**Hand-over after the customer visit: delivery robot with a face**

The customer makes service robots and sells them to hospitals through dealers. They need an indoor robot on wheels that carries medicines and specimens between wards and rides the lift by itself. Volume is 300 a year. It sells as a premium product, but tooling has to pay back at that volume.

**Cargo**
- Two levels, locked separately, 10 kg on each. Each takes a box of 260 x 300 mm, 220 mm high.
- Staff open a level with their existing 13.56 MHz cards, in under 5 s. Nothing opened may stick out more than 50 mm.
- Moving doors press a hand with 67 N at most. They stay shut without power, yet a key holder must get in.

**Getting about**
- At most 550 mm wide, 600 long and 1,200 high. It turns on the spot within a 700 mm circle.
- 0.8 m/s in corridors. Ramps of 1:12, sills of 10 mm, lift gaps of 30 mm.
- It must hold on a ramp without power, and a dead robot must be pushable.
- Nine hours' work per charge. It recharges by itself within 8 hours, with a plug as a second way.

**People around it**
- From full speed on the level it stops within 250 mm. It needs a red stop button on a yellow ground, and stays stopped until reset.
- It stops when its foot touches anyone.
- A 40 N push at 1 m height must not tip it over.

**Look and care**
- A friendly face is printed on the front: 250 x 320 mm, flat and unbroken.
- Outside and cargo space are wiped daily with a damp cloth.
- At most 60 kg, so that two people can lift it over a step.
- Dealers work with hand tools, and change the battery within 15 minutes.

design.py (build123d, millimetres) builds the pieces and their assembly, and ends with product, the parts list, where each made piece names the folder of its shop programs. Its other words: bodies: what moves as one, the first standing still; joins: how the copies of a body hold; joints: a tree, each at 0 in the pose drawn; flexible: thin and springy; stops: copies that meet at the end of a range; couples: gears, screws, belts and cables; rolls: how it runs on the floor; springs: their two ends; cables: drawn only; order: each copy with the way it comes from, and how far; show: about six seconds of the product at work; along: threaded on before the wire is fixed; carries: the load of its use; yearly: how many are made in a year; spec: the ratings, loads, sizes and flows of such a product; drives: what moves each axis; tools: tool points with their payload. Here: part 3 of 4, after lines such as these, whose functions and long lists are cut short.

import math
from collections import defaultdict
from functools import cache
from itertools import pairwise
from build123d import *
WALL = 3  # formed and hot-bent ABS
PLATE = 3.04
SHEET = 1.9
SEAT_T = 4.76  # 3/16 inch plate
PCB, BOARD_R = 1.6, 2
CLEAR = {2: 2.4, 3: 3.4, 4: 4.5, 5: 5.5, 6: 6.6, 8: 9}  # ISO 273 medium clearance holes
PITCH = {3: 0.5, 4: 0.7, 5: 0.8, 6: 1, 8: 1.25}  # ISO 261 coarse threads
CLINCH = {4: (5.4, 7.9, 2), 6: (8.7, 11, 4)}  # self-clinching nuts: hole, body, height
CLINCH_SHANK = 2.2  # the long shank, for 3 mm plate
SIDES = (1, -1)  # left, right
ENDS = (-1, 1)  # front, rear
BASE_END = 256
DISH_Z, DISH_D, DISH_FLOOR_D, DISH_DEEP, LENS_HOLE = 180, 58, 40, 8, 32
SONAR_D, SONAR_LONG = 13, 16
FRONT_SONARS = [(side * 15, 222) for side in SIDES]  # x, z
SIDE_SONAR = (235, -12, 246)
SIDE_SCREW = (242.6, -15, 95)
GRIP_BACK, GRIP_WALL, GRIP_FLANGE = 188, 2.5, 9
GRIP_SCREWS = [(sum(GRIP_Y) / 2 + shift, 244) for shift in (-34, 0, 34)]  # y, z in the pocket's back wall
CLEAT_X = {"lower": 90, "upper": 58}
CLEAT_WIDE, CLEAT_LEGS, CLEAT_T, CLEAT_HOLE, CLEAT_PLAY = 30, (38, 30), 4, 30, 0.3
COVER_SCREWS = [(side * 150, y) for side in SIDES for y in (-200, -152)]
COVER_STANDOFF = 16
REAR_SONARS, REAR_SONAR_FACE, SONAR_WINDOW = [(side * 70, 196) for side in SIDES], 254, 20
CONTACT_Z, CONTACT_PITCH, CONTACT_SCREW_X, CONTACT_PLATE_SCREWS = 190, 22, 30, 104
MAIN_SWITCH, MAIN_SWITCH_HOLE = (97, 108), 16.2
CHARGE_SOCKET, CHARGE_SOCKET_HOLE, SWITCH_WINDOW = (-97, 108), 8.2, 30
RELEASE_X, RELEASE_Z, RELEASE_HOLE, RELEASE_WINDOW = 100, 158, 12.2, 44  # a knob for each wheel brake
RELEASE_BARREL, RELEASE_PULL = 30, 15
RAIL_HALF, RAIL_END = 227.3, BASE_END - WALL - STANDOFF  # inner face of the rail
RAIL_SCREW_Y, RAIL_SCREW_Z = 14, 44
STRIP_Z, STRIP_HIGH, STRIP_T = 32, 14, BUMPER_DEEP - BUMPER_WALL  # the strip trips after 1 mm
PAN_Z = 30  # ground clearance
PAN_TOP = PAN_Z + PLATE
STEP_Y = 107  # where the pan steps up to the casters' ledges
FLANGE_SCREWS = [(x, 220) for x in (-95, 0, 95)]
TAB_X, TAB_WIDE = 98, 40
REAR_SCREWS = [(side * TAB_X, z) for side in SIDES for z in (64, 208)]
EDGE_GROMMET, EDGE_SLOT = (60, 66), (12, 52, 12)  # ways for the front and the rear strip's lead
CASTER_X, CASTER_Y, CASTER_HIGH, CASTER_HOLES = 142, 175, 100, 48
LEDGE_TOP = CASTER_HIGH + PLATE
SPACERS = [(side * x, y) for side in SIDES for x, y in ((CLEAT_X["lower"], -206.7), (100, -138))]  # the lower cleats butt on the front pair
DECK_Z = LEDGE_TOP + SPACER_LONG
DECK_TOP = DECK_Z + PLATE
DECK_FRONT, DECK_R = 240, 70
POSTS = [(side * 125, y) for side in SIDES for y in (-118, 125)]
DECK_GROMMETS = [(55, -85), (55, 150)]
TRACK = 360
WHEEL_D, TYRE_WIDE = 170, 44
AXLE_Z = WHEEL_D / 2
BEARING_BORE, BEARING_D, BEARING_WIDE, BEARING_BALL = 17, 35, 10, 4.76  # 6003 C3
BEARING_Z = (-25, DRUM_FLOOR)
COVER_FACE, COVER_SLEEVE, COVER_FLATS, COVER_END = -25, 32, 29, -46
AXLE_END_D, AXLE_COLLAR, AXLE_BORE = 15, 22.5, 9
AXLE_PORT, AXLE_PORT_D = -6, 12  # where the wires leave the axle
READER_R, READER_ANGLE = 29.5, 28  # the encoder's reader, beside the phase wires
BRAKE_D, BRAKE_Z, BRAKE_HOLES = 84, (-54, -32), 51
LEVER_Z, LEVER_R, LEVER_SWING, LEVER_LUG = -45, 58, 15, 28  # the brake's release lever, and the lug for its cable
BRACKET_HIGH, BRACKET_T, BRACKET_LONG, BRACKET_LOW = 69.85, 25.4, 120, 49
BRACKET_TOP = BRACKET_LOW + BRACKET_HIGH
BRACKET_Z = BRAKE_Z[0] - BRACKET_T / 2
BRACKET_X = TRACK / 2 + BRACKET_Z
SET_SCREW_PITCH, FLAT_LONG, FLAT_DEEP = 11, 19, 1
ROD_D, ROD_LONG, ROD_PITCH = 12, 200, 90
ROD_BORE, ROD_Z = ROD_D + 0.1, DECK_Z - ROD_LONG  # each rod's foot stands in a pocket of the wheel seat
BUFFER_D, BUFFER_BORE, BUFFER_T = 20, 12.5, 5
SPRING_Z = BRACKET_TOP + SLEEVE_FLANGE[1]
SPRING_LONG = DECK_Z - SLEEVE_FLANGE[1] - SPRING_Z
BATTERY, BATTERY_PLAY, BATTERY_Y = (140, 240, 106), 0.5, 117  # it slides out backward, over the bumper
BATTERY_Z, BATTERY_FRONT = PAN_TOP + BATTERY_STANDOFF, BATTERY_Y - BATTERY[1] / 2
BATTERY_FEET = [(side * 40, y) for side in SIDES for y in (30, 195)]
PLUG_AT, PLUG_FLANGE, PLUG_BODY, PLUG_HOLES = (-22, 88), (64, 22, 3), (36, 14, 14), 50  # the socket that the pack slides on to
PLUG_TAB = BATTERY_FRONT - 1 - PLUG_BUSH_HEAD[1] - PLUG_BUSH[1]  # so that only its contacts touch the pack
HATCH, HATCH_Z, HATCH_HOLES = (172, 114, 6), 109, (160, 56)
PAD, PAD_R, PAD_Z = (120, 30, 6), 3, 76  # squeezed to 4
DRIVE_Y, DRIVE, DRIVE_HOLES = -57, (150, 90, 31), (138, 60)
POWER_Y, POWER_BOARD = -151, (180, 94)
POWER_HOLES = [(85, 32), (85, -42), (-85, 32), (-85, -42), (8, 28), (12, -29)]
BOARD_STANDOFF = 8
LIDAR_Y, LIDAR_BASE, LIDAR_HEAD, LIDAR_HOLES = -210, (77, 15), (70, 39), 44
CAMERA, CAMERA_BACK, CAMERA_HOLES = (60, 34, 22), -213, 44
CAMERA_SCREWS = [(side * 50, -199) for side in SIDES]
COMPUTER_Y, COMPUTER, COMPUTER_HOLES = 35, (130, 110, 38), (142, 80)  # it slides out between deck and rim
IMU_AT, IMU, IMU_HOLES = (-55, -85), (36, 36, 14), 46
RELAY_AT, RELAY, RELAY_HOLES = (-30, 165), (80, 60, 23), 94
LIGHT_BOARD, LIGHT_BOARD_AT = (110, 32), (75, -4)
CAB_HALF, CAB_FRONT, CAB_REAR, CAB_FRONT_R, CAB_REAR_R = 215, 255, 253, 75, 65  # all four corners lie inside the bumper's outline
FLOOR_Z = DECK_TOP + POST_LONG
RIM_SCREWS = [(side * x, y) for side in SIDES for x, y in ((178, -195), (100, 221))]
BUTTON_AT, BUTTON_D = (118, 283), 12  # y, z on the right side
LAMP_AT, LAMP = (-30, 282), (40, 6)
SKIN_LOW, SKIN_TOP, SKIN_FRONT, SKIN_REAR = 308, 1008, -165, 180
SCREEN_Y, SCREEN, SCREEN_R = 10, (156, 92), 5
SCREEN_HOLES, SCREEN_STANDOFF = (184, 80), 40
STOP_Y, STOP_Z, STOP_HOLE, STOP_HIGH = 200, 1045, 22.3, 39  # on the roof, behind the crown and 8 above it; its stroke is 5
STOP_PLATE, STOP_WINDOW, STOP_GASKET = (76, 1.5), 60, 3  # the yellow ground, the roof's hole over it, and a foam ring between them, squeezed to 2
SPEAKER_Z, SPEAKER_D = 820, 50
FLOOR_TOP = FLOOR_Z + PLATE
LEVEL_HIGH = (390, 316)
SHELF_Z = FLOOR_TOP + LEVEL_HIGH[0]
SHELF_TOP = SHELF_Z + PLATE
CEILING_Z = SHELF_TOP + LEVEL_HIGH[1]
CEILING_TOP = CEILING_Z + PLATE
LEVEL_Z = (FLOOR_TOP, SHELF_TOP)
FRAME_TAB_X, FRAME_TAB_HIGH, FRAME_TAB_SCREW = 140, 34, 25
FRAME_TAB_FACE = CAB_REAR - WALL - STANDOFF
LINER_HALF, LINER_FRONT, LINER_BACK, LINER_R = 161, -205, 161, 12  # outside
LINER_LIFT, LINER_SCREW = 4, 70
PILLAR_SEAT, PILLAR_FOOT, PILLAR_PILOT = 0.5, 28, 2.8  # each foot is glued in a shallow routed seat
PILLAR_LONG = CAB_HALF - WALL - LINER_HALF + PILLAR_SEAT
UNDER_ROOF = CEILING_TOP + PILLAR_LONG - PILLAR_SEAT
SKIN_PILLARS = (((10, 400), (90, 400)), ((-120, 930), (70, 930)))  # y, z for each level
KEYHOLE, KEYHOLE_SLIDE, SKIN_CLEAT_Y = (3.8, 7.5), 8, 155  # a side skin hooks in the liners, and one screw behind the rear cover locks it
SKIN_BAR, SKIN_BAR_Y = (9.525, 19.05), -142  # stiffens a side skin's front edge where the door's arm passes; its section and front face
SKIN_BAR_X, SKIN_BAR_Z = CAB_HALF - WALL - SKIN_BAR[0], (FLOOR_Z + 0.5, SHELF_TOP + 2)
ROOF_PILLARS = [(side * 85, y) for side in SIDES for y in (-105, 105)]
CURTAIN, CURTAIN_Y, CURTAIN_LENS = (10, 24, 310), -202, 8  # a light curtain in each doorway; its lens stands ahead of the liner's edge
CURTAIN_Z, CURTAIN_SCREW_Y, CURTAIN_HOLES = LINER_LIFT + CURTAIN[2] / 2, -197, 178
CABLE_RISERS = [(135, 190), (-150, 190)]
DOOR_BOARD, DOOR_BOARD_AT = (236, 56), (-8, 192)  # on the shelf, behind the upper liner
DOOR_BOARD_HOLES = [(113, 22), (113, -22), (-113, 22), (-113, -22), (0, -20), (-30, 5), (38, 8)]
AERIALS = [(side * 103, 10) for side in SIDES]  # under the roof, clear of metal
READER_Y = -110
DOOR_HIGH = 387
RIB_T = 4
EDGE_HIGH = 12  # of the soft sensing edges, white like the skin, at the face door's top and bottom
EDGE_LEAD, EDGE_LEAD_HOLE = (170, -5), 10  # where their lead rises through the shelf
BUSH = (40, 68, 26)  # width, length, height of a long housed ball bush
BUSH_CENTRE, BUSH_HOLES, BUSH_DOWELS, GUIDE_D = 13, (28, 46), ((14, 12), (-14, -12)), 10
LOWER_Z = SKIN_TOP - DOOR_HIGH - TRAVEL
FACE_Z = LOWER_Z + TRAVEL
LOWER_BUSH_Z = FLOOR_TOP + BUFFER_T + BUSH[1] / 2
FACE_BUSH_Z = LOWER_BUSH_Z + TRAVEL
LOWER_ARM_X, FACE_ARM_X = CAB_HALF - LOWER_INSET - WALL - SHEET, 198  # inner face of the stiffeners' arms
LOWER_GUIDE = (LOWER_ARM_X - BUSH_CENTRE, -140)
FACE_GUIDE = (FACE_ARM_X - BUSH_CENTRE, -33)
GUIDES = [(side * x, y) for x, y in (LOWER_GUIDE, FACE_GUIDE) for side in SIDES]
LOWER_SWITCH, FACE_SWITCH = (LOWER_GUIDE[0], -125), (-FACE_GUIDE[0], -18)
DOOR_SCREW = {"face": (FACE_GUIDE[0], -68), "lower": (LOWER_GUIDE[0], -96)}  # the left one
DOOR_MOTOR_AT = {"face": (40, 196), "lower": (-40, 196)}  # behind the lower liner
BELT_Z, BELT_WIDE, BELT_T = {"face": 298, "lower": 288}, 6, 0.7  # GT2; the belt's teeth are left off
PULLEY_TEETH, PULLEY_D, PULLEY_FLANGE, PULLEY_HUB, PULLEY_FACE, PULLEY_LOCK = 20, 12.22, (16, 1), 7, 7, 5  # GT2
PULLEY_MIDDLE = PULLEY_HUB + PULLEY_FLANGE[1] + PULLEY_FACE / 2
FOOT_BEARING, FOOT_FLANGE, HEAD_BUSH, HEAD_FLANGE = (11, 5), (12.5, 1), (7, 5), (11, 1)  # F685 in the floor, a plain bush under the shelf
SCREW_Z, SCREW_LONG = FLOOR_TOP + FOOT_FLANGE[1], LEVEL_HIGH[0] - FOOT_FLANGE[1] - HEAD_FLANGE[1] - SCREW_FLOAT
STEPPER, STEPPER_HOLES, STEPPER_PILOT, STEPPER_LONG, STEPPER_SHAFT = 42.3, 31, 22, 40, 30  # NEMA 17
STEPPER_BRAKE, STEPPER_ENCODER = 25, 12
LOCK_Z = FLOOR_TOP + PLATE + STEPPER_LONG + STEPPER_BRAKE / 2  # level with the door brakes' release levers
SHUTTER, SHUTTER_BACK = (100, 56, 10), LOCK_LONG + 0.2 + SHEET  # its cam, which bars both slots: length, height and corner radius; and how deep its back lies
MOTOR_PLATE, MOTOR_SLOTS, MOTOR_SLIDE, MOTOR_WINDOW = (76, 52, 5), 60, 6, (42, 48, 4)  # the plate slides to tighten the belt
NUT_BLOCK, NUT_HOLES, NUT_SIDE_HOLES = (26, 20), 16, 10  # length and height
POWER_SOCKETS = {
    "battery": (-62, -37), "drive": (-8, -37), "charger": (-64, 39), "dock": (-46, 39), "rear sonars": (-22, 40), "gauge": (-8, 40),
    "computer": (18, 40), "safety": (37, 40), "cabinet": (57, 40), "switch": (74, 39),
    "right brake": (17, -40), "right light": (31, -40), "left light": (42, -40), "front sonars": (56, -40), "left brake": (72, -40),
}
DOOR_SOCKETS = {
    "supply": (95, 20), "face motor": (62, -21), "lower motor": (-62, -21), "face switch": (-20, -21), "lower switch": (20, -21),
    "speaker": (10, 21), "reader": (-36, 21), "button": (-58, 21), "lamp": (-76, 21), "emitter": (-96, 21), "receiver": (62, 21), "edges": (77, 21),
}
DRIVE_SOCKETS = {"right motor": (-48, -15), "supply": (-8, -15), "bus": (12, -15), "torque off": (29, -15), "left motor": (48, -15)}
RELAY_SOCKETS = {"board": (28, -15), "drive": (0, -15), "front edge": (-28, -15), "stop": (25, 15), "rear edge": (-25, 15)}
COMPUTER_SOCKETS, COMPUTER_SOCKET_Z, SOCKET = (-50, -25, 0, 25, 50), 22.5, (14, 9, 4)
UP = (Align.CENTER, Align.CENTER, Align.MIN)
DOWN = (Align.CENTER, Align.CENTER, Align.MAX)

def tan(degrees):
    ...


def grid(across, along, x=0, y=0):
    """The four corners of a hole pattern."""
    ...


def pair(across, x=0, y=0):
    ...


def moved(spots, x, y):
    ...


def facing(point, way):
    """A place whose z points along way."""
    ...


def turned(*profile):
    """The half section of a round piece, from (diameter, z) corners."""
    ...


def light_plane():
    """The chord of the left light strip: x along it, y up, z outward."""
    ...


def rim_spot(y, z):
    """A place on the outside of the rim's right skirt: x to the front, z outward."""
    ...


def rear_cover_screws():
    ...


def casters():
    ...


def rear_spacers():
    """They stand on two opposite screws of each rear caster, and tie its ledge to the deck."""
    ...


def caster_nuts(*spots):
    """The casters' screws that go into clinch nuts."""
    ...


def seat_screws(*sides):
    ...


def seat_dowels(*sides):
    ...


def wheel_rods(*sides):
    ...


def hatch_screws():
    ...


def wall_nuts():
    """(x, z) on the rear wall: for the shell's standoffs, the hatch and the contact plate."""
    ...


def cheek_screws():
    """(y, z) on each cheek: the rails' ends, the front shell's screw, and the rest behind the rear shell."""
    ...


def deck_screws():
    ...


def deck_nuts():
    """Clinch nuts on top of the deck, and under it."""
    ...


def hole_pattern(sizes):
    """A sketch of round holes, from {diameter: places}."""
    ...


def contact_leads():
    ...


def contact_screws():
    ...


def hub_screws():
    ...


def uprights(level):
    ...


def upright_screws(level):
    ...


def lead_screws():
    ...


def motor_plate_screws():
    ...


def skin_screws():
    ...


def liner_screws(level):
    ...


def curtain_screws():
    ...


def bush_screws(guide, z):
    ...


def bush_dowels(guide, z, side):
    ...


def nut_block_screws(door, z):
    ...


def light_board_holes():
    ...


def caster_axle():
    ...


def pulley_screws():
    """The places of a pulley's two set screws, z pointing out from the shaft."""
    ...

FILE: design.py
def make_screen():
    """Its glass stands in the roof's window, above z = 0; four ears carry it."""
    deep = UNDER_ROOF - CEILING_TOP - SCREEN_STANDOFF
    with BuildPart() as screen:
        with BuildSketch():
            RectangleRounded(SCREEN[0] - 1, SCREEN[1] - 1, SCREEN_R)
        extrude(amount=WALL)
        Box(SCREEN[0] + 16, SCREEN[1] + 16, deep, align=DOWN)
        with Locations(*[(0, end * SCREEN_HOLES[1] / 2, -deep) for end in ENDS]):
            Box(SCREEN_HOLES[0] + 12, 12, 2, align=UP)
        extrude(hole_pattern({CLEAR[4]: grid(*SCREEN_HOLES)}), -deep, mode=Mode.SUBTRACT)
    return screen.part


def make_speaker():
    with BuildPart() as speaker:
        revolve(turned((0, -6), (12, -6), (SPEAKER_D - 10, 0), (SPEAKER_D, 0), (SPEAKER_D, -3), (26, -11), (26, -18), (0, -18)), Axis.Z)
    return speaker.part


# Where each copy lies, what holds it, and the order in which it goes in
# Machine screws and set screws have a nylon locking patch (DIN 267-28)

places, bodies, joins = defaultdict(list), defaultdict(list, frame=[]), []
ABOVE, BELOW, AHEAD, BEHIND = (0, 0, 1), (0, 0, -1), (0, -1, 0), (0, 1, 0)
SIDE_NAME = {1: "left", -1: "right"}


def place(piece, *spots, body="frame"):
    """Adds copies of a piece to a body, and gives their names."""
    names = [f"{piece}-{len(places[piece]) + k + 1}" for k in range(len(spots))]
    places[piece] += spots
    bodies[body] += names
    return names


def put(copies, way=None, travel=60):
    return {"put": copies, "from": list(way), "travel": travel} if way else {"put": copies}


def fit(piece, spots, way=None, travel=60, body="frame", join=None):
    """Places copies and gives their step; join is (what they are joined to, how)."""
    copies = place(piece, *spots, body=body)
    if join:
        joins.extend([copy, *join] for copy in copies)
    return put(copies, way, travel)


def screws(piece, points, way, body="frame", travel=40):
    return fit(piece, [facing(point, way) for point in points], way, travel, body)


def clinched(plate, points, way, piece="Clinch nut M4"):
    """Nuts pressed into the far face of a plate, which looks along way."""
    return fit(piece, [facing(point, way) for point in points], way, 20, join=(plate, "press"))


def group(name, steps, way=None, travel=60, **how):
    return [{"group": name, "steps": steps}, put(["@" + name], way, travel) | how]


def level(spots, z):
    return [(x, y, z) for x, y in spots]


def across(spots, y):
    return [(x, y, z) for x, z in spots]


def along(spots, x):
    return [(x, y, z) for y, z in spots]


def shifted(points):
    return [Pos(point) for point in points]


def sideways(side):
    """Turns what is drawn for the left side to this side."""
    return Rot(0, 0, 90 - 90 * side)


def caster_steps(number, x, y):
    spot, name = Pos(x, y, CASTER_HIGH), f"caster {number}"
    unit = place("Caster plate", spot) + place("Caster fork", spot, body=f"{name} fork") + place("Caster wheel", spot * caster_axle(), body=f"{name} wheel")
    return [put(unit, BELOW, 100), screws("Screw M6x10", level(caster_nuts((x, y)), CASTER_HIGH - 2), BELOW, travel=CASTER_HIGH)]


def hub_spot(side):
    return Pos(side * TRACK / 2, 0, AXLE_Z) * sideways(side) * Rot(0, 90, 0)


def on_hub(side, spots, z):
    return [tuple((hub_spot(side) * Pos(x, y, z)).position) for x, y in spots]


def hub_steps(number, side):
    """Builds one hub motor with its brake. The bearings are pressed into drum and cover, and slide on to the axle."""
    name, out, back, hub = SIDE_NAME[side], (side, 0, 0), (-side, 0, 0), hub_spot(side)
    fixed, turning = f"{name} carrier", f"{name} wheel"
    axle, drum, cover = (f"{piece}-{number}" for piece in ("Axle", "Hub drum", "Hub cover"))

    def bearing(z, housing, way):
        inner, outer = place("Bearing inner ring", hub * Pos(0, 0, z), body=fixed), place("Bearing outer ring", hub * Pos(0, 0, z), body=turning)
        joins.append([*outer, housing, "press"])
        return put(inner + outer, way, 60)

    return [
        fit("Axle", [hub], body=fixed),
        fit("Key", [hub], ABOVE, 20, fixed),
        fit("Axle bush", [hub * Pos(0, 0, BRAKE_Z[0] - BRACKET_T - 1)], back, 20, fixed, (axle, "glue")),  # its silicone also seals round the wires
        fit("Port bush", [hub * facing((-AXLE_COLLAR / 2, 0, AXLE_PORT), (1, 0, 0))], ABOVE, 20, fixed, (axle, "glue")),
        fit("Stator", [hub], out, 60, fixed, (axle, "press")),
        fit("Encoder reader", [hub * Rot(0, 0, -READER_ANGLE)], back, 30, fixed, (f"Stator-{number}", "glue")),
        fit("Wave washer", [hub * Pos(0, 0, BEARING_Z[0] + BEARING_WIDE)], back, 80, fixed),
        *group(f"{name} drum", [
            fit("Hub drum", [hub], body=turning),
            bearing(BEARING_Z[1], drum, back),
            fit("Magnet ring", [hub], back, 60, turning, (drum, "glue")),
            fit("Tyre", [hub], back, 60, turning, (drum, "glue")),
        ], out, 80),
        *group(f"{name} cover", [
            fit("Hub cover", [hub], body=turning),
            bearing(BEARING_Z[0], cover, out),
            fit("Encoder ring", [hub * Pos(0, 0, 2 - TYRE_WIDE / 2)], out, 20, turning, (cover, "glue")),
            fit("Shaft seal", [hub * Pos(0, 0, COVER_END)], back, 20, turning, (cover, "press")),
        ], back, 90),
        screws("Screw M4x10", on_hub(side, hub_screws(), COVER_FACE), back, turning),  # with flange sealant under the cover
        put(place("Brake", hub, body=fixed) + place("Brake disc", hub, body=turning) + place("Brake lever", hub, body=f"{name} brake lever"), back, 70),
    ]

def wheel_steps(number, side):
    """Slides a bracket on to the rods of its seat, adds the hub, lifts the module in from below, and drops the springs on."""
    name, out, back, rods = SIDE_NAME[side], (side, 0, 0), (-side, 0, 0), wheel_rods(side)
    carrier, seat, bracket, under = f"{name} carrier", f"Wheel seat-{number}", f"Wheel bracket-{number}", PAN_Z - SEAT_T
    sleeves = [fit("Sleeve", [facing(point, way) for point in level(rods, z)], way, 30, carrier, (bracket, "press")) for z, way in ((BRACKET_LOW, BELOW), (BRACKET_TOP, ABOVE))]
    return [
        *group(f"{name} module", [
            fit("Wheel seat", [Pos(0, 0, under) * sideways(side)]),
            fit("Dowel 4x10", shifted(level(seat_dowels(side), under)), ABOVE, 20, join=(seat, "press")),
            fit("Wheel rod", shifted(level(rods, ROD_Z)), ABOVE),  # greased
            screws("Screw M6x16", level(rods, under), BELOW),
            fit("Buffer washer", shifted(level(rods, PAN_Z)), ABOVE, ROD_LONG, join=(seat, "glue")),
            *group(f"{name} bracket", [
                fit("Wheel bracket", [hub_spot(side) * Pos(0, 0, BRACKET_Z)], body=carrier),
                *sleeves,
                *[fit("Buffer washer", [Pos(point)], ABOVE, 20, carrier, (sleeve, "glue")) for point, sleeve in zip(level(rods, SPRING_Z), sleeves[1]["put"])],
            ], ABOVE, ROD_LONG),
            *group(f"{name} hub", hub_steps(number, side), out, 60),
            screws("Cap screw M4x35", on_hub(side, grid(BRAKE_HOLES, BRAKE_HOLES), BRAKE_Z[0] - BRACKET_T), back, carrier),
            screws("Set screw M6x25", [(side * BRACKET_X + end * SET_SCREW_PITCH / 2, 0, AXLE_Z + AXLE_END_D / 2 - FLAT_DEEP + 25) for end in ENDS], ABOVE, carrier),
        ], BELOW, 240),
        screws("Screw M6x12", level(seat_screws(side), under), BELOW),
        fit("Wheel spring", shifted(level(rods, SPRING_Z)), ABOVE, 120),
        fit("Spring guide", shifted(level(rods, SPRING_Z + SPRING_LONG)), ABOVE, 120),
    ]


def board_steps(piece, spot, holes, z):
    return [
        screws("Standoff M3x8", level(holes, z), ABOVE),
        fit(piece, [Pos(*spot, z + BOARD_STANDOFF)], ABOVE),
        screws("Screw M3x6", level(holes, z + BOARD_STANDOFF + PCB), ABOVE),
    ]


def on_wall(x, z, out=0):
    """A place outside the chassis' rear wall: x to the left, z outward."""
    return Location(Plane((x, RAIL_END + out, z), (1, 0, 0), BEHIND))


def rear_wall_steps():
    """All that the rear shell's windows show, so that the shell itself carries no lead."""
    inside, releases = RAIL_END - PLATE, []
    for side, name in SIDE_NAME.items():
        spot = on_wall(side * RELEASE_X, RELEASE_Z)
        releases.append(put(place("Release barrel", spot) + place("Release knob", spot, body=f"{name} release knob"), BEHIND, 50))
    return [
        *group("contacts", [
            fit("Contact plate", [on_wall(0, CONTACT_Z)]),
            fit("Contact bar", [on_wall(0, CONTACT_Z + rise, RIB_T) for _, rise in contact_leads()], BEHIND),
            screws("Screw M3x8", across(moved(contact_screws(), 0, CONTACT_Z), RAIL_END), AHEAD),
        ], BEHIND, 30),
        screws("Screw M4x10", across(pair(CONTACT_PLATE_SCREWS, y=CONTACT_Z), RAIL_END + RIB_T), BEHIND),
        fit("Lead bush", [facing(point, AHEAD) for point in across(moved(contact_leads(), 0, CONTACT_Z), inside)], AHEAD, 20, join=("Chassis-1", "press")),
        fit("Sonar", [facing(point, BEHIND) for point in across(REAR_SONARS, REAR_SONAR_FACE)], BEHIND, 30, join=("Chassis-1", "glue")),
        fit("Main switch", [on_wall(*MAIN_SWITCH)], BEHIND, 30),
        screws("Nut M16x1", across([MAIN_SWITCH], inside), AHEAD),
        fit("Charge socket", [on_wall(*CHARGE_SOCKET)], BEHIND, 30),
        screws("Nut M8x1", across([CHARGE_SOCKET], inside), AHEAD),
        *releases,
        screws("Nut M12x1", across(pair(2 * RELEASE_X, y=RELEASE_Z), inside), AHEAD),
    ]


def chassis_steps():
    chassis, socket = "Chassis-1", Location(Plane(*across([PLUG_AT], PLUG_TAB), (1, 0, 0), BEHIND))
    steps = [
        fit("Chassis", [Pos()]),
        clinched(chassis, level(caster_nuts(*casters()), LEDGE_TOP) + level(seat_screws(*SIDES), PAN_TOP), ABOVE, "Clinch nut M6"),
        clinched(chassis, level(grid(*DRIVE_HOLES, y=DRIVE_Y), PAN_Z) + level(FLANGE_SCREWS, DECK_Z - PLATE), BELOW),
        clinched(chassis, across(wall_nuts(), RAIL_END - PLATE), AHEAD),
        *[clinched(chassis, along(cheek_screws(), side * (RAIL_HALF - PLATE)), (-side, 0, 0)) for side in SIDES],
        fit("Grommet", [facing(*across([EDGE_GROMMET], -STEP_Y - PLATE), BEHIND)], BEHIND, 20, join=(chassis, "snap")),
    ]
    for number, (x, y) in enumerate(casters(), 1):
        steps += caster_steps(number, x, y)
    return steps + [
        *rear_wall_steps(),
        fit("Servo drive", [Pos(0, DRIVE_Y, PAN_TOP)], ABOVE, 200),
        screws("Screw M4x8", level(grid(*DRIVE_HOLES, y=DRIVE_Y), PAN_TOP + 2), ABOVE),
        *group("battery tray", [
            fit("Battery tray", [Pos(0, 0, BATTERY_Z)]),
            fit("Clinch standoff M4x20", [facing(point, BELOW) for point in level(BATTERY_FEET, BATTERY_Z)], ABOVE, 30, join=("Battery tray-1", "press")),
            put(place("Battery socket", socket) + place("Socket bush", *[socket * Pos(spot) for spot in pair(PLUG_HOLES)]), BEHIND, 30),
            screws("Screw M3x6", across(pair(PLUG_HOLES, *PLUG_AT), PLUG_TAB - SHEET), AHEAD),
        ], path=[[0, 0, 20], [0, -32, 0], [0, 0, 200]]),
        screws("Screw M4x10", level(BATTERY_FEET, PAN_Z), BELOW),
        fit("Deck spacer", shifted(level(SPACERS + rear_spacers(), LEDGE_TOP)), ABOVE),
        screws("Screw M6x16", level(SPACERS, CASTER_HIGH) + level(rear_spacers(), CASTER_HIGH - 2), BELOW, travel=CASTER_HIGH),
        *board_steps("Power board", (0, POWER_Y), moved(POWER_HOLES, 0, POWER_Y), LEDGE_TOP),
    ]


def battery_steps():
    return [
        fit("Battery", [Pos(0, BATTERY_Y, BATTERY_Z)], BEHIND, 280),
        *group("hatch", [
            fit("Battery hatch", [on_wall(0, HATCH_Z)]),
            fit("Battery pad", [on_wall(0, PAD_Z, -PAD[2])], AHEAD, 20, join=("Battery hatch-1", "glue")),
        ], BEHIND, 40),
        screws("Screw M4x8", across(hatch_screws(), RAIL_END + SHEET), BEHIND),
    ]


def deck_steps():
    camera = Location(Plane((0, CAMERA_BACK, DISH_Z), (1, 0, 0), AHEAD))
    deck, (on_top, under) = "Deck-1", deck_nuts()
    return [
        *group("deck", [
            fit("Deck", [Pos(0, 0, DECK_Z)]),
            clinched(deck, level(on_top, DECK_TOP), ABOVE),
            clinched(deck, level(under, DECK_Z), BELOW),
            *[clinched(deck, along(GRIP_SCREWS, side * (GRIP_BACK - GRIP_WALL - PLATE)), (-side, 0, 0)) for side in SIDES],
            fit("Grommet", shifted(level(DECK_GROMMETS, DECK_Z)), ABOVE, 20, join=(deck, "snap")),
            fit("Cabinet post", shifted(level(POSTS, DECK_TOP)), ABOVE),
            screws("Screw M8x20", level(POSTS, DECK_Z), BELOW),
            fit("Lidar", [Pos(0, LIDAR_Y, DECK_TOP)], ABOVE),
            screws("Screw M3x8", level(grid(LIDAR_HOLES, LIDAR_HOLES, y=LIDAR_Y), DECK_Z), BELOW),
            *group("camera", [
                fit("Camera bracket", [Pos(0, 0, DECK_Z)]),
                fit("Depth camera", [camera], AHEAD),
                screws("Screw M3x6", across(pair(CAMERA_HOLES, y=DISH_Z), CAMERA_BACK + SHEET), BEHIND),
            ], BELOW, 80),
            screws("Screw M4x8", level(CAMERA_SCREWS, DECK_Z - SHEET), BELOW),
            fit("Computer", [Pos(0, COMPUTER_Y, DECK_TOP)], ABOVE, 90),
            fit("Safety relay", [Pos(*RELAY_AT, DECK_TOP)], ABOVE, 90),
            screws("Screw M4x8", level(grid(*COMPUTER_HOLES, y=COMPUTER_Y) + pair(RELAY_HOLES, *RELAY_AT), DECK_TOP + 2), ABOVE),
            fit("Inertial unit", [Pos(*IMU_AT, DECK_TOP)], ABOVE, 90),
            screws("Screw M3x6", level(pair(IMU_HOLES, *IMU_AT), DECK_TOP + 2), ABOVE),
        ], ABOVE, 150),
        screws("Screw M6x16", level(deck_screws(), DECK_TOP), ABOVE),  # those in the rods first: they draw the springs down
        screws("Screw M4x8", level(FLANGE_SCREWS, DECK_TOP), ABOVE),
        screws("Standoff M4x16", level(COVER_SCREWS, DECK_TOP), ABOVE),
        fit("Top cover", [Pos(0, 0, DECK_TOP + COVER_STANDOFF)], ABOVE),
        screws("Screw M4x8", level(COVER_SCREWS, DECK_TOP + COVER_STANDOFF + WALL), ABOVE),
    ]


def light_board_spot(side):
    plane = light_plane()
    x, y, z = plane.from_local_coords(LIGHT_BOARD_AT) - plane.z_dir * PCB
    return Location(Plane((side * x, y, z), (plane.x_dir.X, side * plane.x_dir.Y, 0), (side * plane.z_dir.X, plane.z_dir.Y, 0)))


def light_steps(side):
    piece, spot = f"{SIDE_NAME[side].title()} diffuser", light_board_spot(side)
    inward = tuple(-Plane(spot).z_dir)
    return group(f"{SIDE_NAME[side]} light", [
        fit(piece, [Pos()], join=("Front shell-1", "glue")),
        fit("Light board", [spot], inward, 20),
        screws("Tapping screw 2.9x9.5", [tuple((spot * Pos(x, y)).position) for x, y in light_board_holes()], inward),
    ], inward, 60)


def bumper_steps():
    steps = []
    for number, end in enumerate(ENDS, 1):
        spot, way, rail = sideways(-end), (0, end, 0), f"Bumper rail-{number}"
        steps += group(f"rail {number}", [
            fit("Bumper rail", [spot]),
            clinched(rail, across(pair(2 * TAB_X, y=RAIL_SCREW_Z), end * (RAIL_END + PLATE)), way),
            fit("Switch strip", [spot], way, 260, join=(rail, "glue")),
        ], way, 260)
        steps += [screws("Screw M4x8", [(side * (RAIL_HALF + PLATE), end * RAIL_SCREW_Y, RAIL_SCREW_Z)], (side, 0, 0)) for side in SIDES]
        steps += [
            screws("Screw M4x8", across(pair(2 * TAB_X, y=RAIL_SCREW_Z), end * (RAIL_END - PLATE)), (0, -end, 0)),
            fit("Bumper", [spot], way, 260, join=(f"Switch strip-{number}", "glue")),  # the last 30 mm at each end are left dry, and fold back off the screw
        ]
    return steps


def shell_steps():
    """The front shell's cleats slide in between ledge and deck; every screw of both shells is driven from outside."""
    front, inside = ("Front shell-1", "glue"), WALL - BASE_END
    return [
        *[screws("Standoff M4x12", along(cheek_screws()[2:], side * RAIL_HALF), (side, 0, 0)) for side in SIDES],
        screws("Standoff M4x12", across(REAR_SCREWS, RAIL_END), BEHIND),
        *group("front shell", [
            fit("Front shell", [Pos()]),
            fit("Cleat", [Pos(side * CLEAT_X["lower"], inside, LEDGE_TOP) for side in SIDES], BEHIND, join=front),
            fit("Cleat", [Pos(side * CLEAT_X["upper"], inside, DECK_Z - CLEAT_PLAY) * Rot(0, 180, 0) for side in SIDES], BEHIND, join=front),
            fit("Camera window", [facing((0, inside + DISH_DEEP, DISH_Z), BEHIND)], BEHIND, join=front),
            fit("Sonar", [facing(point, AHEAD) for point in across(FRONT_SONARS, -BASE_END)], AHEAD, 30, join=front),
            *[fit("Sonar", [facing((side * SIDE_SONAR[0], *SIDE_SONAR[1:]), (side, 0, 0))], (side, 0, 0), 30, join=front) for side in SIDES],
            *light_steps(1),
            *light_steps(-1),
        ], AHEAD, 300),
        *[screws("Screw M4x10", [(side * SIDE_SCREW[0], *SIDE_SCREW[1:])], (side, 0, 0)) for side in SIDES],
        *group("rear shell", [
            fit("Rear shell", [Pos()]),
            *[fit(f"{name.title()} hand hold", [Pos()], (-side, 0, 0), join=("Rear shell-1", "glue")) for side, name in SIDE_NAME.items()],
        ], BEHIND, 300),
        screws("Screw M4x10", across(REAR_SCREWS, BASE_END), BEHIND),
        *[screws("Screw M4x8", along(GRIP_SCREWS, side * GRIP_BACK), (side, 0, 0)) for side in SIDES],
    ]


def pulley_steps(door, x, y, body):
    """The face door's pulleys have their hubs down and the lower door's up, so that the two belts cross clear of each other."""
    spot = Pos(x, y, BELT_Z[door]) * Rot(180 * (door == "lower"), 0, 0) * Pos(0, 0, -PULLEY_MIDDLE)
    locks = [spot * hole * Pos(0, 0, PULLEY_LOCK) for hole in pulley_screws()]
    return [fit("Pulley", [spot], BELOW, 30, body), *[fit("Set screw M3x5", [lock], tuple(round(part) for part in Plane(lock).z_dir), 15, body) for lock in locks]]


def door_drive_steps(door, z):
    """Motor, belt, and on each side a screw with its nut and block, of one door whose bushes have their middle at z."""
    (reach, y), (motor_x, motor_y), body, rotor = DOOR_SCREW[door], DOOR_MOTOR_AT[door], f"{door} door", f"{door} motor"
    face = Pos(motor_x, motor_y, FLOOR_TOP + PLATE) * Rot(180, 0, 0)
    steps = []
    for side, name in SIDE_NAME.items():
        x, turning = side * reach, f"{door} {name} screw"
        rings = place("Foot bearing outer ring", Pos(x, y, FLOOR_TOP)) + place("Foot bearing inner ring", Pos(x, y, SCREW_Z - FOOT_BEARING[1]), body=turning)
        screw = place("Lead screw", Pos(x, y, SCREW_Z), body=turning) + place("Lead nut", Pos(x, y, z - NUT_BLOCK[1] / 2), body=body)
        joins.extend([[rings[0], "Floor plate-1", "glue"], [rings[1], screw[0], "glue"]])
        steps += [
            put(rings, ABOVE, 20),
            put(screw, ABOVE, 40),
            fit("Nut block", [Pos(x, y, z) * sideways(side)], ABOVE, LEVEL_HIGH[0], body),
            screws("Cap screw M3x25", [(x, y + end * NUT_HOLES / 2, z + NUT_BLOCK[1] / 2) for end in ENDS], ABOVE, body),
            *pulley_steps(door, x, y, turning),
        ]
    return steps + [
        *group(rotor, [
            fit("Motor plate", [Pos(motor_x, motor_y, FLOOR_TOP)]),
            put(place("Door motor", face) + place("Motor shaft", face, body=rotor), ABOVE, 40),
            screws("Screw M3x6", level(grid(STEPPER_HOLES, STEPPER_HOLES, motor_x, motor_y), FLOOR_TOP), BELOW),
            *pulley_steps(door, motor_x, motor_y, rotor),
        ], ABOVE, 60),
        fit(f"{door.title()} belt", [Pos()]) | {"in_place": "wound"},
        screws("Screw M4x10", level(pair(MOTOR_SLOTS, motor_x, motor_y), FLOOR_TOP + PLATE), ABOVE),
    ]


def door_switch_steps(face, plate_side, way):
    """An inductive switch whose face stands 1 mm off a shut door's bush."""
    return [fit("Door switch", [facing(face, tuple(-Vector(way)))], way, 40), screws("Nut M8x1", [plate_side], way)]


def liner_steps(number, piece):
    z = LEVEL_Z[number]
    return [fit(piece, [Pos(0, 0, z)], ABOVE, 420)] + [
        screws("Screw M4x12", along([(y, z + high) for y, high in liner_screws(number)], side * (LINER_HALF - WALL)), (-side, 0, 0)) for side in SIDES]


def tab_nuts(plate, z):
    return clinched(plate, across(pair(2 * FRAME_TAB_X, y=z), FRAME_TAB_FACE - PLATE), AHEAD)


def curtain_steps():
    """In each doorway an emitter stands on the right and a receiver on the left, screwed on through the liner."""
    steps = []
    for side, piece in zip(SIDES, ("Curtain receiver", "Curtain emitter")):
        holes = [hole for z in LEVEL_Z for hole in moved(curtain_screws(), 0, z)]
        steps += [
            fit(piece, [Pos(side * (LINER_HALF + CURTAIN[0] / 2), CURTAIN_Y, z + CURTAIN_Z) * Rot(0, 90 - 90 * side, 0) for z in LEVEL_Z], AHEAD),
            screws("Screw M3x8", along(holes, side * (LINER_HALF - WALL)), (-side, 0, 0)),
        ]
    return steps


def stop_steps():
    stop, seat = Pos(0, STOP_Y, STOP_Z), STOP_Z - STOP_PLATE[1]
    return [
        fit("Stop plate", [Pos(0, STOP_Y, seat)], ABOVE),
        fit("Stop gasket", [stop], ABOVE, 20, join=("Stop plate-1", "glue")),
        fit("Stop button", [stop], ABOVE),
        screws("Stop button nut", [(0, STOP_Y, seat - PLATE)], BELOW),
        fit("Stop contacts", [stop], BELOW, 40),
    ]


def frame_steps():
    button, lamp = rim_spot(*BUTTON_AT), rim_spot(*LAMP_AT)
    outward, inward = tuple(button.z_dir), tuple(-button.z_dir)
    return [
        *group("cabinet frame", [
            fit("Floor plate", [Pos(0, 0, FLOOR_Z)]),
            tab_nuts("Floor plate-1", FLOOR_Z + FRAME_TAB_SCREW),
            clinched("Floor plate-1", level(RIM_SCREWS, FLOOR_TOP), ABOVE),
            clinched("Floor plate-1", level(motor_plate_screws(), FLOOR_Z), BELOW),
            fit("Grommet", shifted(level(CABLE_RISERS, FLOOR_Z)), ABOVE, 20, join=("Floor plate-1", "snap")),
            *door_switch_steps((*LOWER_SWITCH, FLOOR_TOP + BUFFER_T - 1), (*LOWER_SWITCH, FLOOR_Z), BELOW),
            fit("Door rod", shifted(level(GUIDES, FLOOR_TOP)), ABOVE),
            screws("Screw M5x12", level(GUIDES, FLOOR_Z), BELOW),
            fit("Buffer washer", shifted(level(GUIDES, FLOOR_TOP)), ABOVE, 420, join=("Floor plate-1", "glue")),
            *[fit("Ball bush", [Pos(side * x, y, z) * sideways(side) for side in SIDES], ABOVE, 420, body)
              for (x, y), z, body in ((LOWER_GUIDE, LOWER_BUSH_Z, "lower door"), (FACE_GUIDE, FACE_BUSH_Z, "face door"))],
            fit("Lower upright", [Pos(x, y, FLOOR_TOP) * sideways(math.copysign(1, x)) for x, y in uprights(0)], ABOVE),
            screws("Screw M5x12", level(upright_screws(0), FLOOR_Z), BELOW),
            *door_drive_steps("face", FACE_BUSH_Z),
            *door_drive_steps("lower", LOWER_BUSH_Z),
            *liner_steps(0, "Lower liner"),
            *group("shelf", [
                fit("Shelf", [Pos(0, 0, SHELF_Z)]),
                tab_nuts("Shelf-1", SHELF_TOP - FRAME_TAB_SCREW),
                clinched("Shelf-1", level(skin_screws(), SHELF_Z), BELOW),
                fit("Tray stud", [facing(point, BELOW) for point in level(POSTS[::2], SHELF_TOP)], ABOVE, 20, join=("Shelf-1", "glue")),
                fit("Grommet", shifted(level(CABLE_RISERS, SHELF_Z)), ABOVE, 20, join=("Shelf-1", "snap")),
                fit("Lead bush", [Pos(*EDGE_LEAD, SHELF_TOP)], ABOVE, 20, join=("Shelf-1", "press")),
                fit("Head bush", [facing(point, BELOW) for point in level(lead_screws(), SHELF_Z)], BELOW, 20, join=("Shelf-1", "press")),
                fit("Buffer washer", shifted(level(GUIDES, SHELF_Z - BUFFER_T)), BELOW, 20, join=("Shelf-1", "glue")),
                *door_switch_steps((*FACE_SWITCH, SHELF_Z - BUFFER_T + 1), (*FACE_SWITCH, SHELF_TOP), ABOVE),
                *board_steps("Door board", DOOR_BOARD_AT, moved(DOOR_BOARD_HOLES, *DOOR_BOARD_AT), SHELF_TOP),
                fit("Upper upright", [Pos(x, y, SHELF_TOP) * sideways(math.copysign(1, x)) for x, y in uprights(1)], ABOVE),
                screws("Screw M5x12", level(upright_screws(1), SHELF_Z), BELOW),
            ], ABOVE, 60),
            screws("Screw M5x12", level(upright_screws(0) + GUIDES, SHELF_TOP), ABOVE),  # with the bushes slid up, so that they set the rods
            *liner_steps(1, "Upper liner"),
            *group("top plate", [
                fit("Top plate", [Pos(0, 0, CEILING_Z)]),
                tab_nuts("Top plate-1", CEILING_TOP - FRAME_TAB_SCREW),
                fit("Grommet", shifted(level(CABLE_RISERS, CEILING_Z)), ABOVE, 20, join=("Top plate-1", "snap")),
                *stop_steps(),
                screws("Standoff M4x40", level(grid(*SCREEN_HOLES, y=SCREEN_Y), CEILING_TOP), ABOVE),
                fit("Screen", [Pos(0, SCREEN_Y, UNDER_ROOF)], ABOVE),
                screws("Screw M4x8", level(grid(*SCREEN_HOLES, y=SCREEN_Y), CEILING_TOP + SCREEN_STANDOFF + 2), ABOVE),
            ], ABOVE, 130),
            screws("Screw M5x12", level(upright_screws(1), CEILING_TOP), ABOVE),
            *curtain_steps(),
            *group("rim", [
                fit("Rim", [Pos()]),
                fit("Power button", [Location(button)], outward, 30),
                fit("Nut M12x1", [Location(button.offset(-WALL - 3))], inward, 30),
                fit("Status lamp", [Location(lamp)], inward, 20, join=("Rim-1", "glue")),
            ], BELOW, 120),
            screws("Screw M4x8", level(RIM_SCREWS, FLOOR_Z - WALL), BELOW),
        ], ABOVE, 150),
        screws("Screw M8x20", level(POSTS, FLOOR_TOP), ABOVE),
        *[fit("Cargo tray", [Pos(0, 0, z)], join=(plate, "rests")) | {"path": [[0, 0, 8], [0, -450, 0]]} for z, plate in zip(LEVEL_Z, ("Floor plate-1", "Shelf-1"))],
    ]


def roof_steps():
    roof = ("Roof-1", "glue")
    return [
        *group("roof", [
            fit("Roof", [Pos()]),
            fit("Pillar", [facing(point, BELOW) for point in level(ROOF_PILLARS, UNDER_ROOF + PILLAR_SEAT)], BELOW, 80, join=roof),
            fit("Card reader", [facing((0, READER_Y, UNDER_ROOF), BELOW)], BELOW, 80, join=roof),
            fit("Aerial", [facing(point, BELOW) for point in level(AERIALS, UNDER_ROOF)], BELOW, 80, join=roof),
        ], ABOVE, 100),
        screws("Tapping screw 3.5x13", level(ROOF_PILLARS, CEILING_Z), BELOW),
    ]


def door_steps(door, z, guide, bush_z):
    body, skin, x = f"{door} door", (f"{door.title()} door-1", "glue"), guide[0] + BUSH_CENTRE + SHEET
    low, top = (z + EDGE_HIGH, z + DOOR_HIGH - EDGE_HIGH) if door == "face" else (z, z + DOOR_HIGH)
    steps = [fit(f"{door.title()} door", [Pos(0, 0, low)], body=body), fit(f"{door.title()} stiffener", [Pos()], BEHIND, 120, body, skin)]
    if door == "face":
        steps.insert(1, fit("Door rib", [Pos(0, 0, low), Pos(0, 0, top - RIB_T)], BEHIND, 120, body, skin))
        steps += [fit("Door edge", [Pos(0, 0, foot)], way, 30, body, (rib, "glue")) for foot, way, rib in zip((z, top), (BELOW, ABOVE), steps[1]["put"])]
    steps = group(body, steps, AHEAD, 250)
    for side, bush in zip(SIDES, [copy for copy in bodies[body] if copy.startswith("Ball bush")]):
        out = (side, 0, 0)
        steps += [
            fit("Dowel 4x10", [facing(point, (-side, 0, 0)) for point in along(bush_dowels(guide, bush_z, side), side * x)], out, 20, body, (bush, "press")),
            screws("Screw M5x10", along(bush_screws(guide, bush_z), side * x), out, body),
            screws("Screw M4x8", along(nut_block_screws(door, bush_z), side * x), out, body),
        ]
    return steps


def skin_steps():
    """Behind the rear cover lie the screws that lock the side skins: nothing needs an open door."""
    steps, spots, lock = [], sum(SKIN_PILLARS, ()), Location(Plane((0, CAB_REAR, LOCK_Z), (1, 0, 0), BEHIND))
    for side, screw in zip(SIDES, skin_screws()):
        piece, inward = f"{SIDE_NAME[side].title()} side skin", (-side, 0, 0)
        skin = (f"{piece}-1", "glue")
        steps += group(piece.lower(), [
            fit(piece, [Pos()]),
            fit("Pillar", [facing(point, inward) for point in along(spots, side * (LINER_HALF + PILLAR_LONG))], inward, join=skin),
            screws("Tapping screw 3.5x13", along(spots, side * (LINER_HALF - WALL)), inward),  # against a 3 mm gauge
            fit("Skin stiffener", [Pos(side * SKIN_BAR_X, SKIN_BAR_Y + SKIN_BAR[1] / 2, SKIN_BAR_Z[0]) * sideways(side)], inward, join=skin),
            fit("Cleat", [Pos(side * (CAB_HALF - WALL), SKIN_CLEAT_Y, SHELF_TOP) * Rot(0, 0, side * 90)], inward, join=skin),
        ], path=[[0, KEYHOLE_SLIDE, 0], [side * 80, 0, 0]])
        steps.append(screws("Screw M4x10", level([screw], SHELF_TOP + CLEAT_T), ABOVE))
    return steps + [
        screws("Standoff M4x12", across(rear_cover_screws(), FRAME_TAB_FACE), BEHIND),
        *group("rear cover", [
            fit("Rear cover", [Pos()]),
            fit("Speaker", [facing((0, CAB_REAR - WALL, SPEAKER_Z), BEHIND)], AHEAD, join=("Rear cover-1", "glue")),
            put(place("Key lock", lock) + place("Lock plug", lock, body="key shutter"), BEHIND, 30),
            screws("Nut M16x1", [(0, CAB_REAR - WALL, LOCK_Z)], AHEAD),
            fit("Key shutter", [lock * Pos(0, 0, -SHUTTER_BACK)], AHEAD, 30, "key shutter"),
            screws("Screw M5x10", [(0, CAB_REAR - SHUTTER_BACK, LOCK_Z)], AHEAD, "key shutter"),
        ], BEHIND, 100),
        screws("Screw M4x10", across(rear_cover_screws(), CAB_REAR), BEHIND),
    ]


order = [
    *chassis_steps(), *wheel_steps(1, 1), *wheel_steps(2, -1), *bumper_steps(), *deck_steps(), *frame_steps(), *roof_steps(),
    *door_steps("lower", LOWER_Z, LOWER_GUIDE, LOWER_BUSH_Z), *door_steps("face", FACE_Z, FACE_GUIDE, FACE_BUSH_Z),
    *skin_steps(), *battery_steps(), *shell_steps(),
]


# Cables
# Each has a keyed plug, and plugs that are alike on one board have one pin-out; fixed runs are tied to adhesive mounts every 150 mm

BLACK, GREY, RED, BLUE, YELLOW = (f"{colour} rubber" for colour in ("black", "grey", "red", "blue", "yellow"))
POWER_TOP = LEDGE_TOP + BOARD_STANDOFF + PCB
DOOR_BOARD_TOP = SHELF_TOP + BOARD_STANDOFF + PCB
FRONT_HOLE, REAR_HOLE = DECK_GROMMETS
LEFT_RISER, RIGHT_RISER = CABLE_RISERS
XT60_PITCH, XH_PITCH, PH_PITCH = 7.2, 2.5, 2
COMPUTER_PLUG_Z = DECK_TOP + COMPUTER_SOCKET_Z
WHEEL_LANE, HUB_BENDS = 86, (12.6, 16)  # between battery tray and wheel bracket; the bundle's bends in and outside the hub
UNDER_BELTS = 276


def cable(diameter, finish, *runs, beside=(0, 0, 0), bends=None):
    """A run is a list of corners on the frame, or (body, corners); between two runs the cable hangs slack.
    beside shifts one wire of a bundle, and bends gives the bundle's radius in each run."""
    through, offset, last = [], Vector(beside), None
    for run, radius in zip(runs, bends or [3.3 * diameter + 0.72 * offset.length] * len(runs)):
        body, corners = run if isinstance(run, tuple) else ("frame", run)
        path = [Vector(corner) for corner in corners]
        ways = [(b - a).normalized() for a, b in pairwise(path)]
        for k, (corner, before, after) in enumerate(zip(path, [last or ways[0], *ways], [*ways, ways[-1]])):
            mitre, back = (before + after).normalized(), radius * tan(before.get_angle(after) / 2) * (k > 0)
            if back > 1:
                through.append((body, corner - before * back + offset, before))
            offset -= mitre * 2 * offset.dot(mitre)
            through.append((body, corner + after * back + offset, after))
        last = ways[-1]
    return {"d": diameter, "finish": finish, "through": [[body, [round(v, 2) for v in point], [round(v, 3) for v in way]] for body, point, way in through]}


def twin(diameter, plus, corners):
    """A plus and a minus lead, side by side; plus is where the red one starts, along x."""
    return [cable(diameter, finish, corners, beside=(x, 0, 0)) for x, finish in ((plus, RED), (-plus, BLACK))]


def upright_run(spot, *heights):
    return [(*spot, z) for z in heights]


def through_hole(grommet, angle, *heights):
    """One place in a grommet's bore, at this angle round its middle."""
    return upright_run((grommet[0] + 7.5 * math.cos(math.radians(angle)), grommet[1] + 7.5 * math.sin(math.radians(angle))), *heights)


def up_from(unit, socket, top, z):
    return upright_run((unit[0] + socket[0], unit[1] + socket[1]), top, z)


def power(name, z):
    return up_from((0, POWER_Y), POWER_SOCKETS[name], POWER_TOP, z)


def door_board(name, z):
    return up_from(DOOR_BOARD_AT, DOOR_SOCKETS[name], DOOR_BOARD_TOP, z)


def to_drive(name, z):
    return up_from((0, DRIVE_Y), DRIVE_SOCKETS[name], PAN_TOP + DRIVE[2] + SOCKET[2], z)[::-1]


def to_relay(name, z):
    return up_from(RELAY_AT, RELAY_SOCKETS[name], DECK_TOP + RELAY[2] + SOCKET[2], z)[::-1]


def computer(number, end, reach):
    """Straight out of one of the computer's sockets, at its front or rear end."""
    face = COMPUTER_Y + end * (COMPUTER[1] / 2 + SOCKET[2])
    return [(COMPUTER_SOCKETS[number], face + end * out, COMPUTER_PLUG_Z) for out in (0, reach)]

def wheel_cables(side):
    """Three 1.5 mm2 phases and the screened sensor lead leave by the hollow axle, and get their plugs afterwards; the brake has a lead of its own."""
    name, lane, hub = SIDE_NAME[side], side * WHEEL_LANE, side * TRACK / 2
    body, port, sag, fork = f"{name} carrier", hub + side * (AXLE_PORT + 1.85), AXLE_Z - 0.35, AXLE_Z + 18.2
    inside = [(port, 0, sag), (lane, 0, sag), (lane, 0, 112)]
    fixed = [(side * 76, -30, 150), (side * 70, -40, 150), *to_drive(f"{name} motor", 150)]
    phase = [(port, 0, AXLE_Z + 34), *inside]
    wires = [cable(2.6, finish, (body, phase), fixed, beside=(side * x, -side * y, 0), bends=HUB_BENDS) for finish, x, y in ((YELLOW, 2.15, 0.87), (BLUE, 0, 2.32), (RED, -2.15, 0.87))]
    sensor = cable(4, GREY, (body, [(port, side * 5.7, fork + 8.1), (port, 0, fork), *inside]), fixed, beside=(0, side * 1.33, -0.93), bends=(14, HUB_BENDS[1]))
    x = hub + side * (BRAKE_Z[0] + 4)
    brake = [(x, -BRAKE_D / 2, AXLE_Z), (x, -60, AXLE_Z), (x, -60, 115)]
    return [*wires, sensor, cable(3.5, BLACK, (body, brake), [(side * 116, -100, 168), (side * 116, -170, 168), *power(f"{name} brake", 168)[::-1]])]


def release_cables(side):
    """A Bowden cable from the brake's lever to its knob: the sheath, and the wire in it."""
    name, x, z, knob = SIDE_NAME[side], side * (TRACK / 2 + LEVER_Z), AXLE_Z + LEVER_R, side * RELEASE_X
    lug = (f"{name} carrier", [(x, LEVER_LUG + out, z) for out in (3, 22)])
    bow = [(side * 124, 105, 190), (side * 118, 130, 190), (knob, 175, RELEASE_Z), (knob, RAIL_END - RELEASE_BARREL, RELEASE_Z)]
    stem = (f"{name} release knob", [(knob, RAIL_END - RELEASE_BARREL + out, RELEASE_Z) for out in (2, 4)])
    return [cable(5, BLACK, lug, bow), cable(1.2, "steel", (f"{name} brake lever", [(x, y, z) for y in (5, 8)]), lug, bow, stem, bends=[16.5] * 4)]


def shell_loop(side, z):
    """A loop over the ledge, so that a lead can be plugged in while the front shell stands 150 mm off."""
    return [(side * 132, -172, z), (side * 132, -96, z), (side * 165, -96, z)]


def sonar_cables():
    """Two chains: each sensor but the last has a lead in and a lead out."""
    def front(x, rise):
        return [(x, SONAR_LONG + out - BASE_END, FRONT_SONARS[0][1] + rise) for out in (0, 12)]

    def rear(x, rise):
        return [(x, REAR_SONAR_FACE - SONAR_LONG - out, REAR_SONARS[0][1] + rise) for out in (0, 18)]

    def flank(side, shift, z):
        x, y, high = SIDE_SONAR
        return [(side * (x - SONAR_LONG), y + shift, high), *upright_run((side * (DECK_FRONT - 35), y + shift), high, z)]

    def corner(side):
        return [(side * 185, -150, 219), (side * 108, -228, 219)]

    (left, _), (right, _) = FRONT_SONARS
    return [cable(2.5, GREY, corners) for corners in (
        power("front sonars", 200) + shell_loop(1, 200) + flank(1, 3, 200)[::-1],
        flank(1, -3, 219) + corner(1) + front(left, -3)[::-1],
        front(left, 2) + front(right, 2)[::-1],
        front(right, -3) + corner(-1)[::-1] + flank(-1, 0, 219)[::-1],
        power("rear sonars", 190) + [(-22, 110, 190)] + rear(REAR_SONARS[1][0], 3)[::-1],
        rear(REAR_SONARS[1][0], -3) + rear(REAR_SONARS[0][0], -3)[::-1],
    )]


def base_cables():
    def to_plug(x, y, z):
        return [(x, y, z), (x, y, PLUG_AT[1]), (x, PLUG_TAB - PLUG_BODY[2], PLUG_AT[1])]

    def to_wall(name, spot, long):
        (x, z), side = spot, math.copysign(1, spot[0])
        return power(name, 175) + [(side * 68, 150, 175), *upright_run((side * 86, 178), 175, z), (x, 200, z), (x, RAIL_END - long, z)]

    cables = [
        *twin(4.5, -XT60_PITCH / 2, power("battery", 158) + [(-33, -140, 158), (-33, -100, 158), (PLUG_AT[0], -70, 158), *to_plug(PLUG_AT[0], -48, 158)]),
        *twin(4.5, XT60_PITCH / 2, power("drive", 150) + [(5, -150, 150), (5, -102, 150), *to_drive("supply", 150)]),
        cable(3, GREY, power("gauge", 130) + [(-35, -92, 130), *to_plug(-35, -38, 130)]),
        cable(3.5, BLACK, to_wall("charger", CHARGE_SOCKET, 13)),
        cable(3.5, BLACK, to_wall("switch", MAIN_SWITCH, 20)),
    ]
    for (_, rise), way, finish in zip(contact_leads(), ENDS, (BLACK, RED)):
        z = CONTACT_Z + rise
        plug = [(x + way * 2, y, high) for x, y, high in power("dock", z)]
        cables.append(cable(2.4, finish, [*plug, (plug[0][0], 205, z), (0, 205, z), (0, RAIL_END + RIB_T + 3, z)]))
    for side, name in SIDE_NAME.items():
        spot = light_board_spot(side)
        light = power(f"{name} light", 180) + [(side * 80, -172, 180), *shell_loop(side, 180), (spot * Pos(0, 0, -25)).position, spot.position]
        cables += [*wheel_cables(side), *release_cables(side), cable(3, BLACK, light)]
    front_edge = [(0, -RAIL_END - PLATE, STRIP_Z), (0, -222, STRIP_Z), (62.5, -150, 72), *through_hole(FRONT_HOLE, 0, 72, UNDER_BELTS)]
    rear_edge = [(0, RAIL_END + PLATE, STRIP_Z), (0, 230, STRIP_Z), (0, 212, 43), (0, 150, 43), *upright_run((84, 90), 43, 200), *through_hole(REAR_HOLE, 20, 200, UNDER_BELTS + 3)]
    lens, scanner = [(0, CAMERA_BACK + out, DISH_Z + 3) for out in (24, 0)], [(0, LIDAR_Y + LIDAR_BASE[0] / 2 + out, DECK_TOP + 8) for out in (55, 0)]
    imu = [(IMU_AT[0], IMU_AT[1] + IMU[1] / 2 + SOCKET[2] + out, DECK_TOP + IMU[2] / 2) for out in (8, 0)]
    return cables + sonar_cables() + [
        cable(3, YELLOW, front_edge + to_relay("front edge", UNDER_BELTS)),
        cable(3, YELLOW, rear_edge + [(30, 200, UNDER_BELTS + 3), *to_relay("rear edge", UNDER_BELTS + 3)]),
        cable(3.5, YELLOW, to_drive("torque off", 180)[::-1] + through_hole(REAR_HOLE, 305, 180, UNDER_BELTS) + [(10, 136, UNDER_BELTS), *to_relay("drive", UNDER_BELTS)]),
        cable(5, BLACK, power("computer", 203) + through_hole(REAR_HOLE, 245, 203, COMPUTER_PLUG_Z) + computer(4, 1, 20)[::-1]),
        cable(5, GREY, power("safety", 212) + [(36, 110, 212), *through_hole(REAR_HOLE, 180, 212, UNDER_BELTS)] + to_relay("board", UNDER_BELTS)),
        cable(4, BLUE, computer(4, -1, 20) + through_hole(FRONT_HOLE, 120, COMPUTER_PLUG_Z, 196) + to_drive("bus", 196)),
        cable(4, BLACK, computer(3, -1, 30) + through_hole(FRONT_HOLE, 240, COMPUTER_PLUG_Z, 211) + [(44, -130, 211), (12, -160, 211), *lens]),
        cable(4, BLACK, computer(2, -1, 20) + scanner),
        cable(3, BLACK, computer(0, -1, 8) + imu),
    ]


def door_edge_cables():
    """The face door's two edges are in series, and end in a resistor. Their lead follows the left arm, and hangs in a loop that rolls as the door moves."""
    x, y, z = FACE_ARM_X + SHEET / 2, SKIN_FRONT - 7, FACE_BUSH_Z + BUSH[1] / 2 + 1.5
    top, foot = SKIN_TOP - EDGE_HIGH, FACE_Z + EDGE_HIGH
    on_door = [*upright_run((x, y), top, z), *upright_run((x, EDGE_LEAD[1]), z, z - 16)]
    fixed = [(LINER_HALF + 5, EDGE_LEAD[1], 520), *upright_run(EDGE_LEAD, 660, 750), (196, 20, 750), (196, 171, 750), (130, 171, 750), (85, 185, 750), *door_board("edges", 750)[::-1]]
    return [cable(2.4, YELLOW, ("face door", upright_run((x + 7, y), foot, top))), cable(2.4, YELLOW, ("face door", on_door), fixed)]


def cabinet_cables():
    def motor(door, riser, angle):
        top = FLOOR_TOP + PLATE + STEPPER_LONG + STEPPER_BRAKE + STEPPER_ENCODER + SOCKET[2]
        return door_board(f"{door} motor", 775) + through_hole(riser, angle, 775, 440) + upright_run(DOOR_MOTOR_AT[door], 440, top)

    def curtain(name, side, riser, angle, z):
        """The lead to the upper doorway's bar, and the link on to the lower one."""
        spot, (lower, upper) = (side * (LINER_HALF + CURTAIN[0] / 2), CURTAIN_Y), (floor + LINER_LIFT for floor in LEVEL_Z)
        lead = door_board(name, z) + through_hole(riser, angle, z, 1043) + [(side * 180, 190, 1043), (side * 166, 120, 1043), *upright_run(spot, 1043, upper + CURTAIN[2])]
        return [cable(4, GREY, corners) for corners in (lead, upright_run(spot, upper, lower + CURTAIN[2]))]

    def behind(plane, *depths):
        return [plane.offset(-depth).origin for depth in depths]

    def aerial(x, y):
        return [(x, y + 50 + out, UNDER_ROOF - 2.5) for out in (25, 0)]

    lower_end, face_end = FLOOR_TOP + BUFFER_T - 26, SHELF_Z - BUFFER_T + 26
    return [
        cable(6, BLACK, power("cabinet", 188) + through_hole(REAR_HOLE, 110, 188, 262) + through_hole(LEFT_RISER, 120, 262, 755) + door_board("supply", 755)[::-1]),
        cable(4, YELLOW, to_relay("stop", 272)[::-1] + through_hole(LEFT_RISER, 180, 272, 920) + upright_run((0, STOP_Y), 920, STOP_Z - 47)),
        cable(5, BLACK, computer(3, 1, 14) + [(40, 120, 270), *through_hole(LEFT_RISER, 300, 272, 1042), (115, 90, 1042), *upright_run((60, 40), 1042, CEILING_TOP + SCREEN_STANDOFF)]),
        cable(2.8, GREY, computer(2, 1, 12) + [(20, 108, 280), (150, 165, 280), *through_hole(LEFT_RISER, 0, 280, 1050), *aerial(*AERIALS[0])]),
        cable(2.8, GREY, computer(0, 1, 22) + through_hole(RIGHT_RISER, 0, 270, 1036) + aerial(*AERIALS[1])),
        cable(6, BLACK, motor("face", LEFT_RISER, 240)),
        cable(6, BLACK, motor("lower", RIGHT_RISER, 300)),
        cable(3, GREY, door_board("lower switch", 790) + through_hole(LEFT_RISER, 60, 790, 272) + [(168, 196, 272), (168, -80, 272), *upright_run(LOWER_SWITCH, 272, lower_end)]),
        cable(3, GREY, door_board("face switch", 750) + [(-70, 180, 750), (-130, 171, 750), (-196, 171, 750), (-196, 20, 750), *upright_run(FACE_SWITCH, 750, face_end)]),
        *curtain("emitter", -1, RIGHT_RISER, 180, 830),
        *curtain("receiver", 1, LEFT_RISER, 60, 810),
        *door_edge_cables(),
        *twin(1.5, -XH_PITCH / 2, door_board("button", 765) + through_hole(RIGHT_RISER, 120, 765, 290) + [(-178, 185, 290), *behind(rim_spot(*BUTTON_AT), 34, 18)]),
        *twin(1.5, -PH_PITCH / 2, door_board("lamp", 745) + through_hole(RIGHT_RISER, 200, 745, 296) + behind(rim_spot(*LAMP_AT), 24, WALL + 4)),
        *twin(1.5, -PH_PITCH, door_board("speaker", 760) + [(-70, 225, 790), (-70, 205, 850), (0, 205, 860), *[(0, CAB_REAR - WALL - 18 - out, SPEAKER_Z) for out in (27, 0)]]),
        cable(3.5, GREY, door_board("reader", 850) + through_hole(RIGHT_RISER, 300, 850, 1046) + [(-110, 60, 1046), (-110, -60, 1046), *upright_run((0, READER_Y), 1046, UNDER_ROOF - 8)]),
    ]


def copies(piece, shape):
    return [spot * shape for spot in places[piece]]


def made(piece, material, finish, **more):
    return {piece: {"folder": piece.lower().replace(" ", "_"), "material": material, "finish": finish, **more}}


def bought(name, material, finish, grams, threads=()):
    return {"bought": name, "material": material, "finish": finish, "grams": grams} | ({"threads": list(threads)} if threads else {})


def thread(diameter, start, end, male=False, pitch=None):
    return {"male": male, "d": diameter, "pitch": pitch or PITCH[diameter], "from": [round(v, 3) for v in start], "to": [round(v, 3) for v in end]}


def tapped(diameter, spots, z, deep):
    return [thread(diameter, (x, y, z), (x, y, z + deep)) for x, y in spots]


def bought_standoff(size, long, grams):
    ends = [thread(size, (0, 0, 0), (0, 0, -6), True), thread(size, (0, 0, long), (0, 0, long - 2 * size))]
    return bought(f"hexagon standoff M{size} x {long}, male-female", "brass", "nickel", grams, ends)


def bought_clinch_nut(size, grams):
    ends = [thread(size, (0, 0, CLINCH[size][2]), (0, 0, -CLINCH_SHANK))]
    return bought(f"self-clinching nut M{size}, knurled shank {CLINCH_SHANK} long", "hardened steel", "zinc steel", grams, ends)
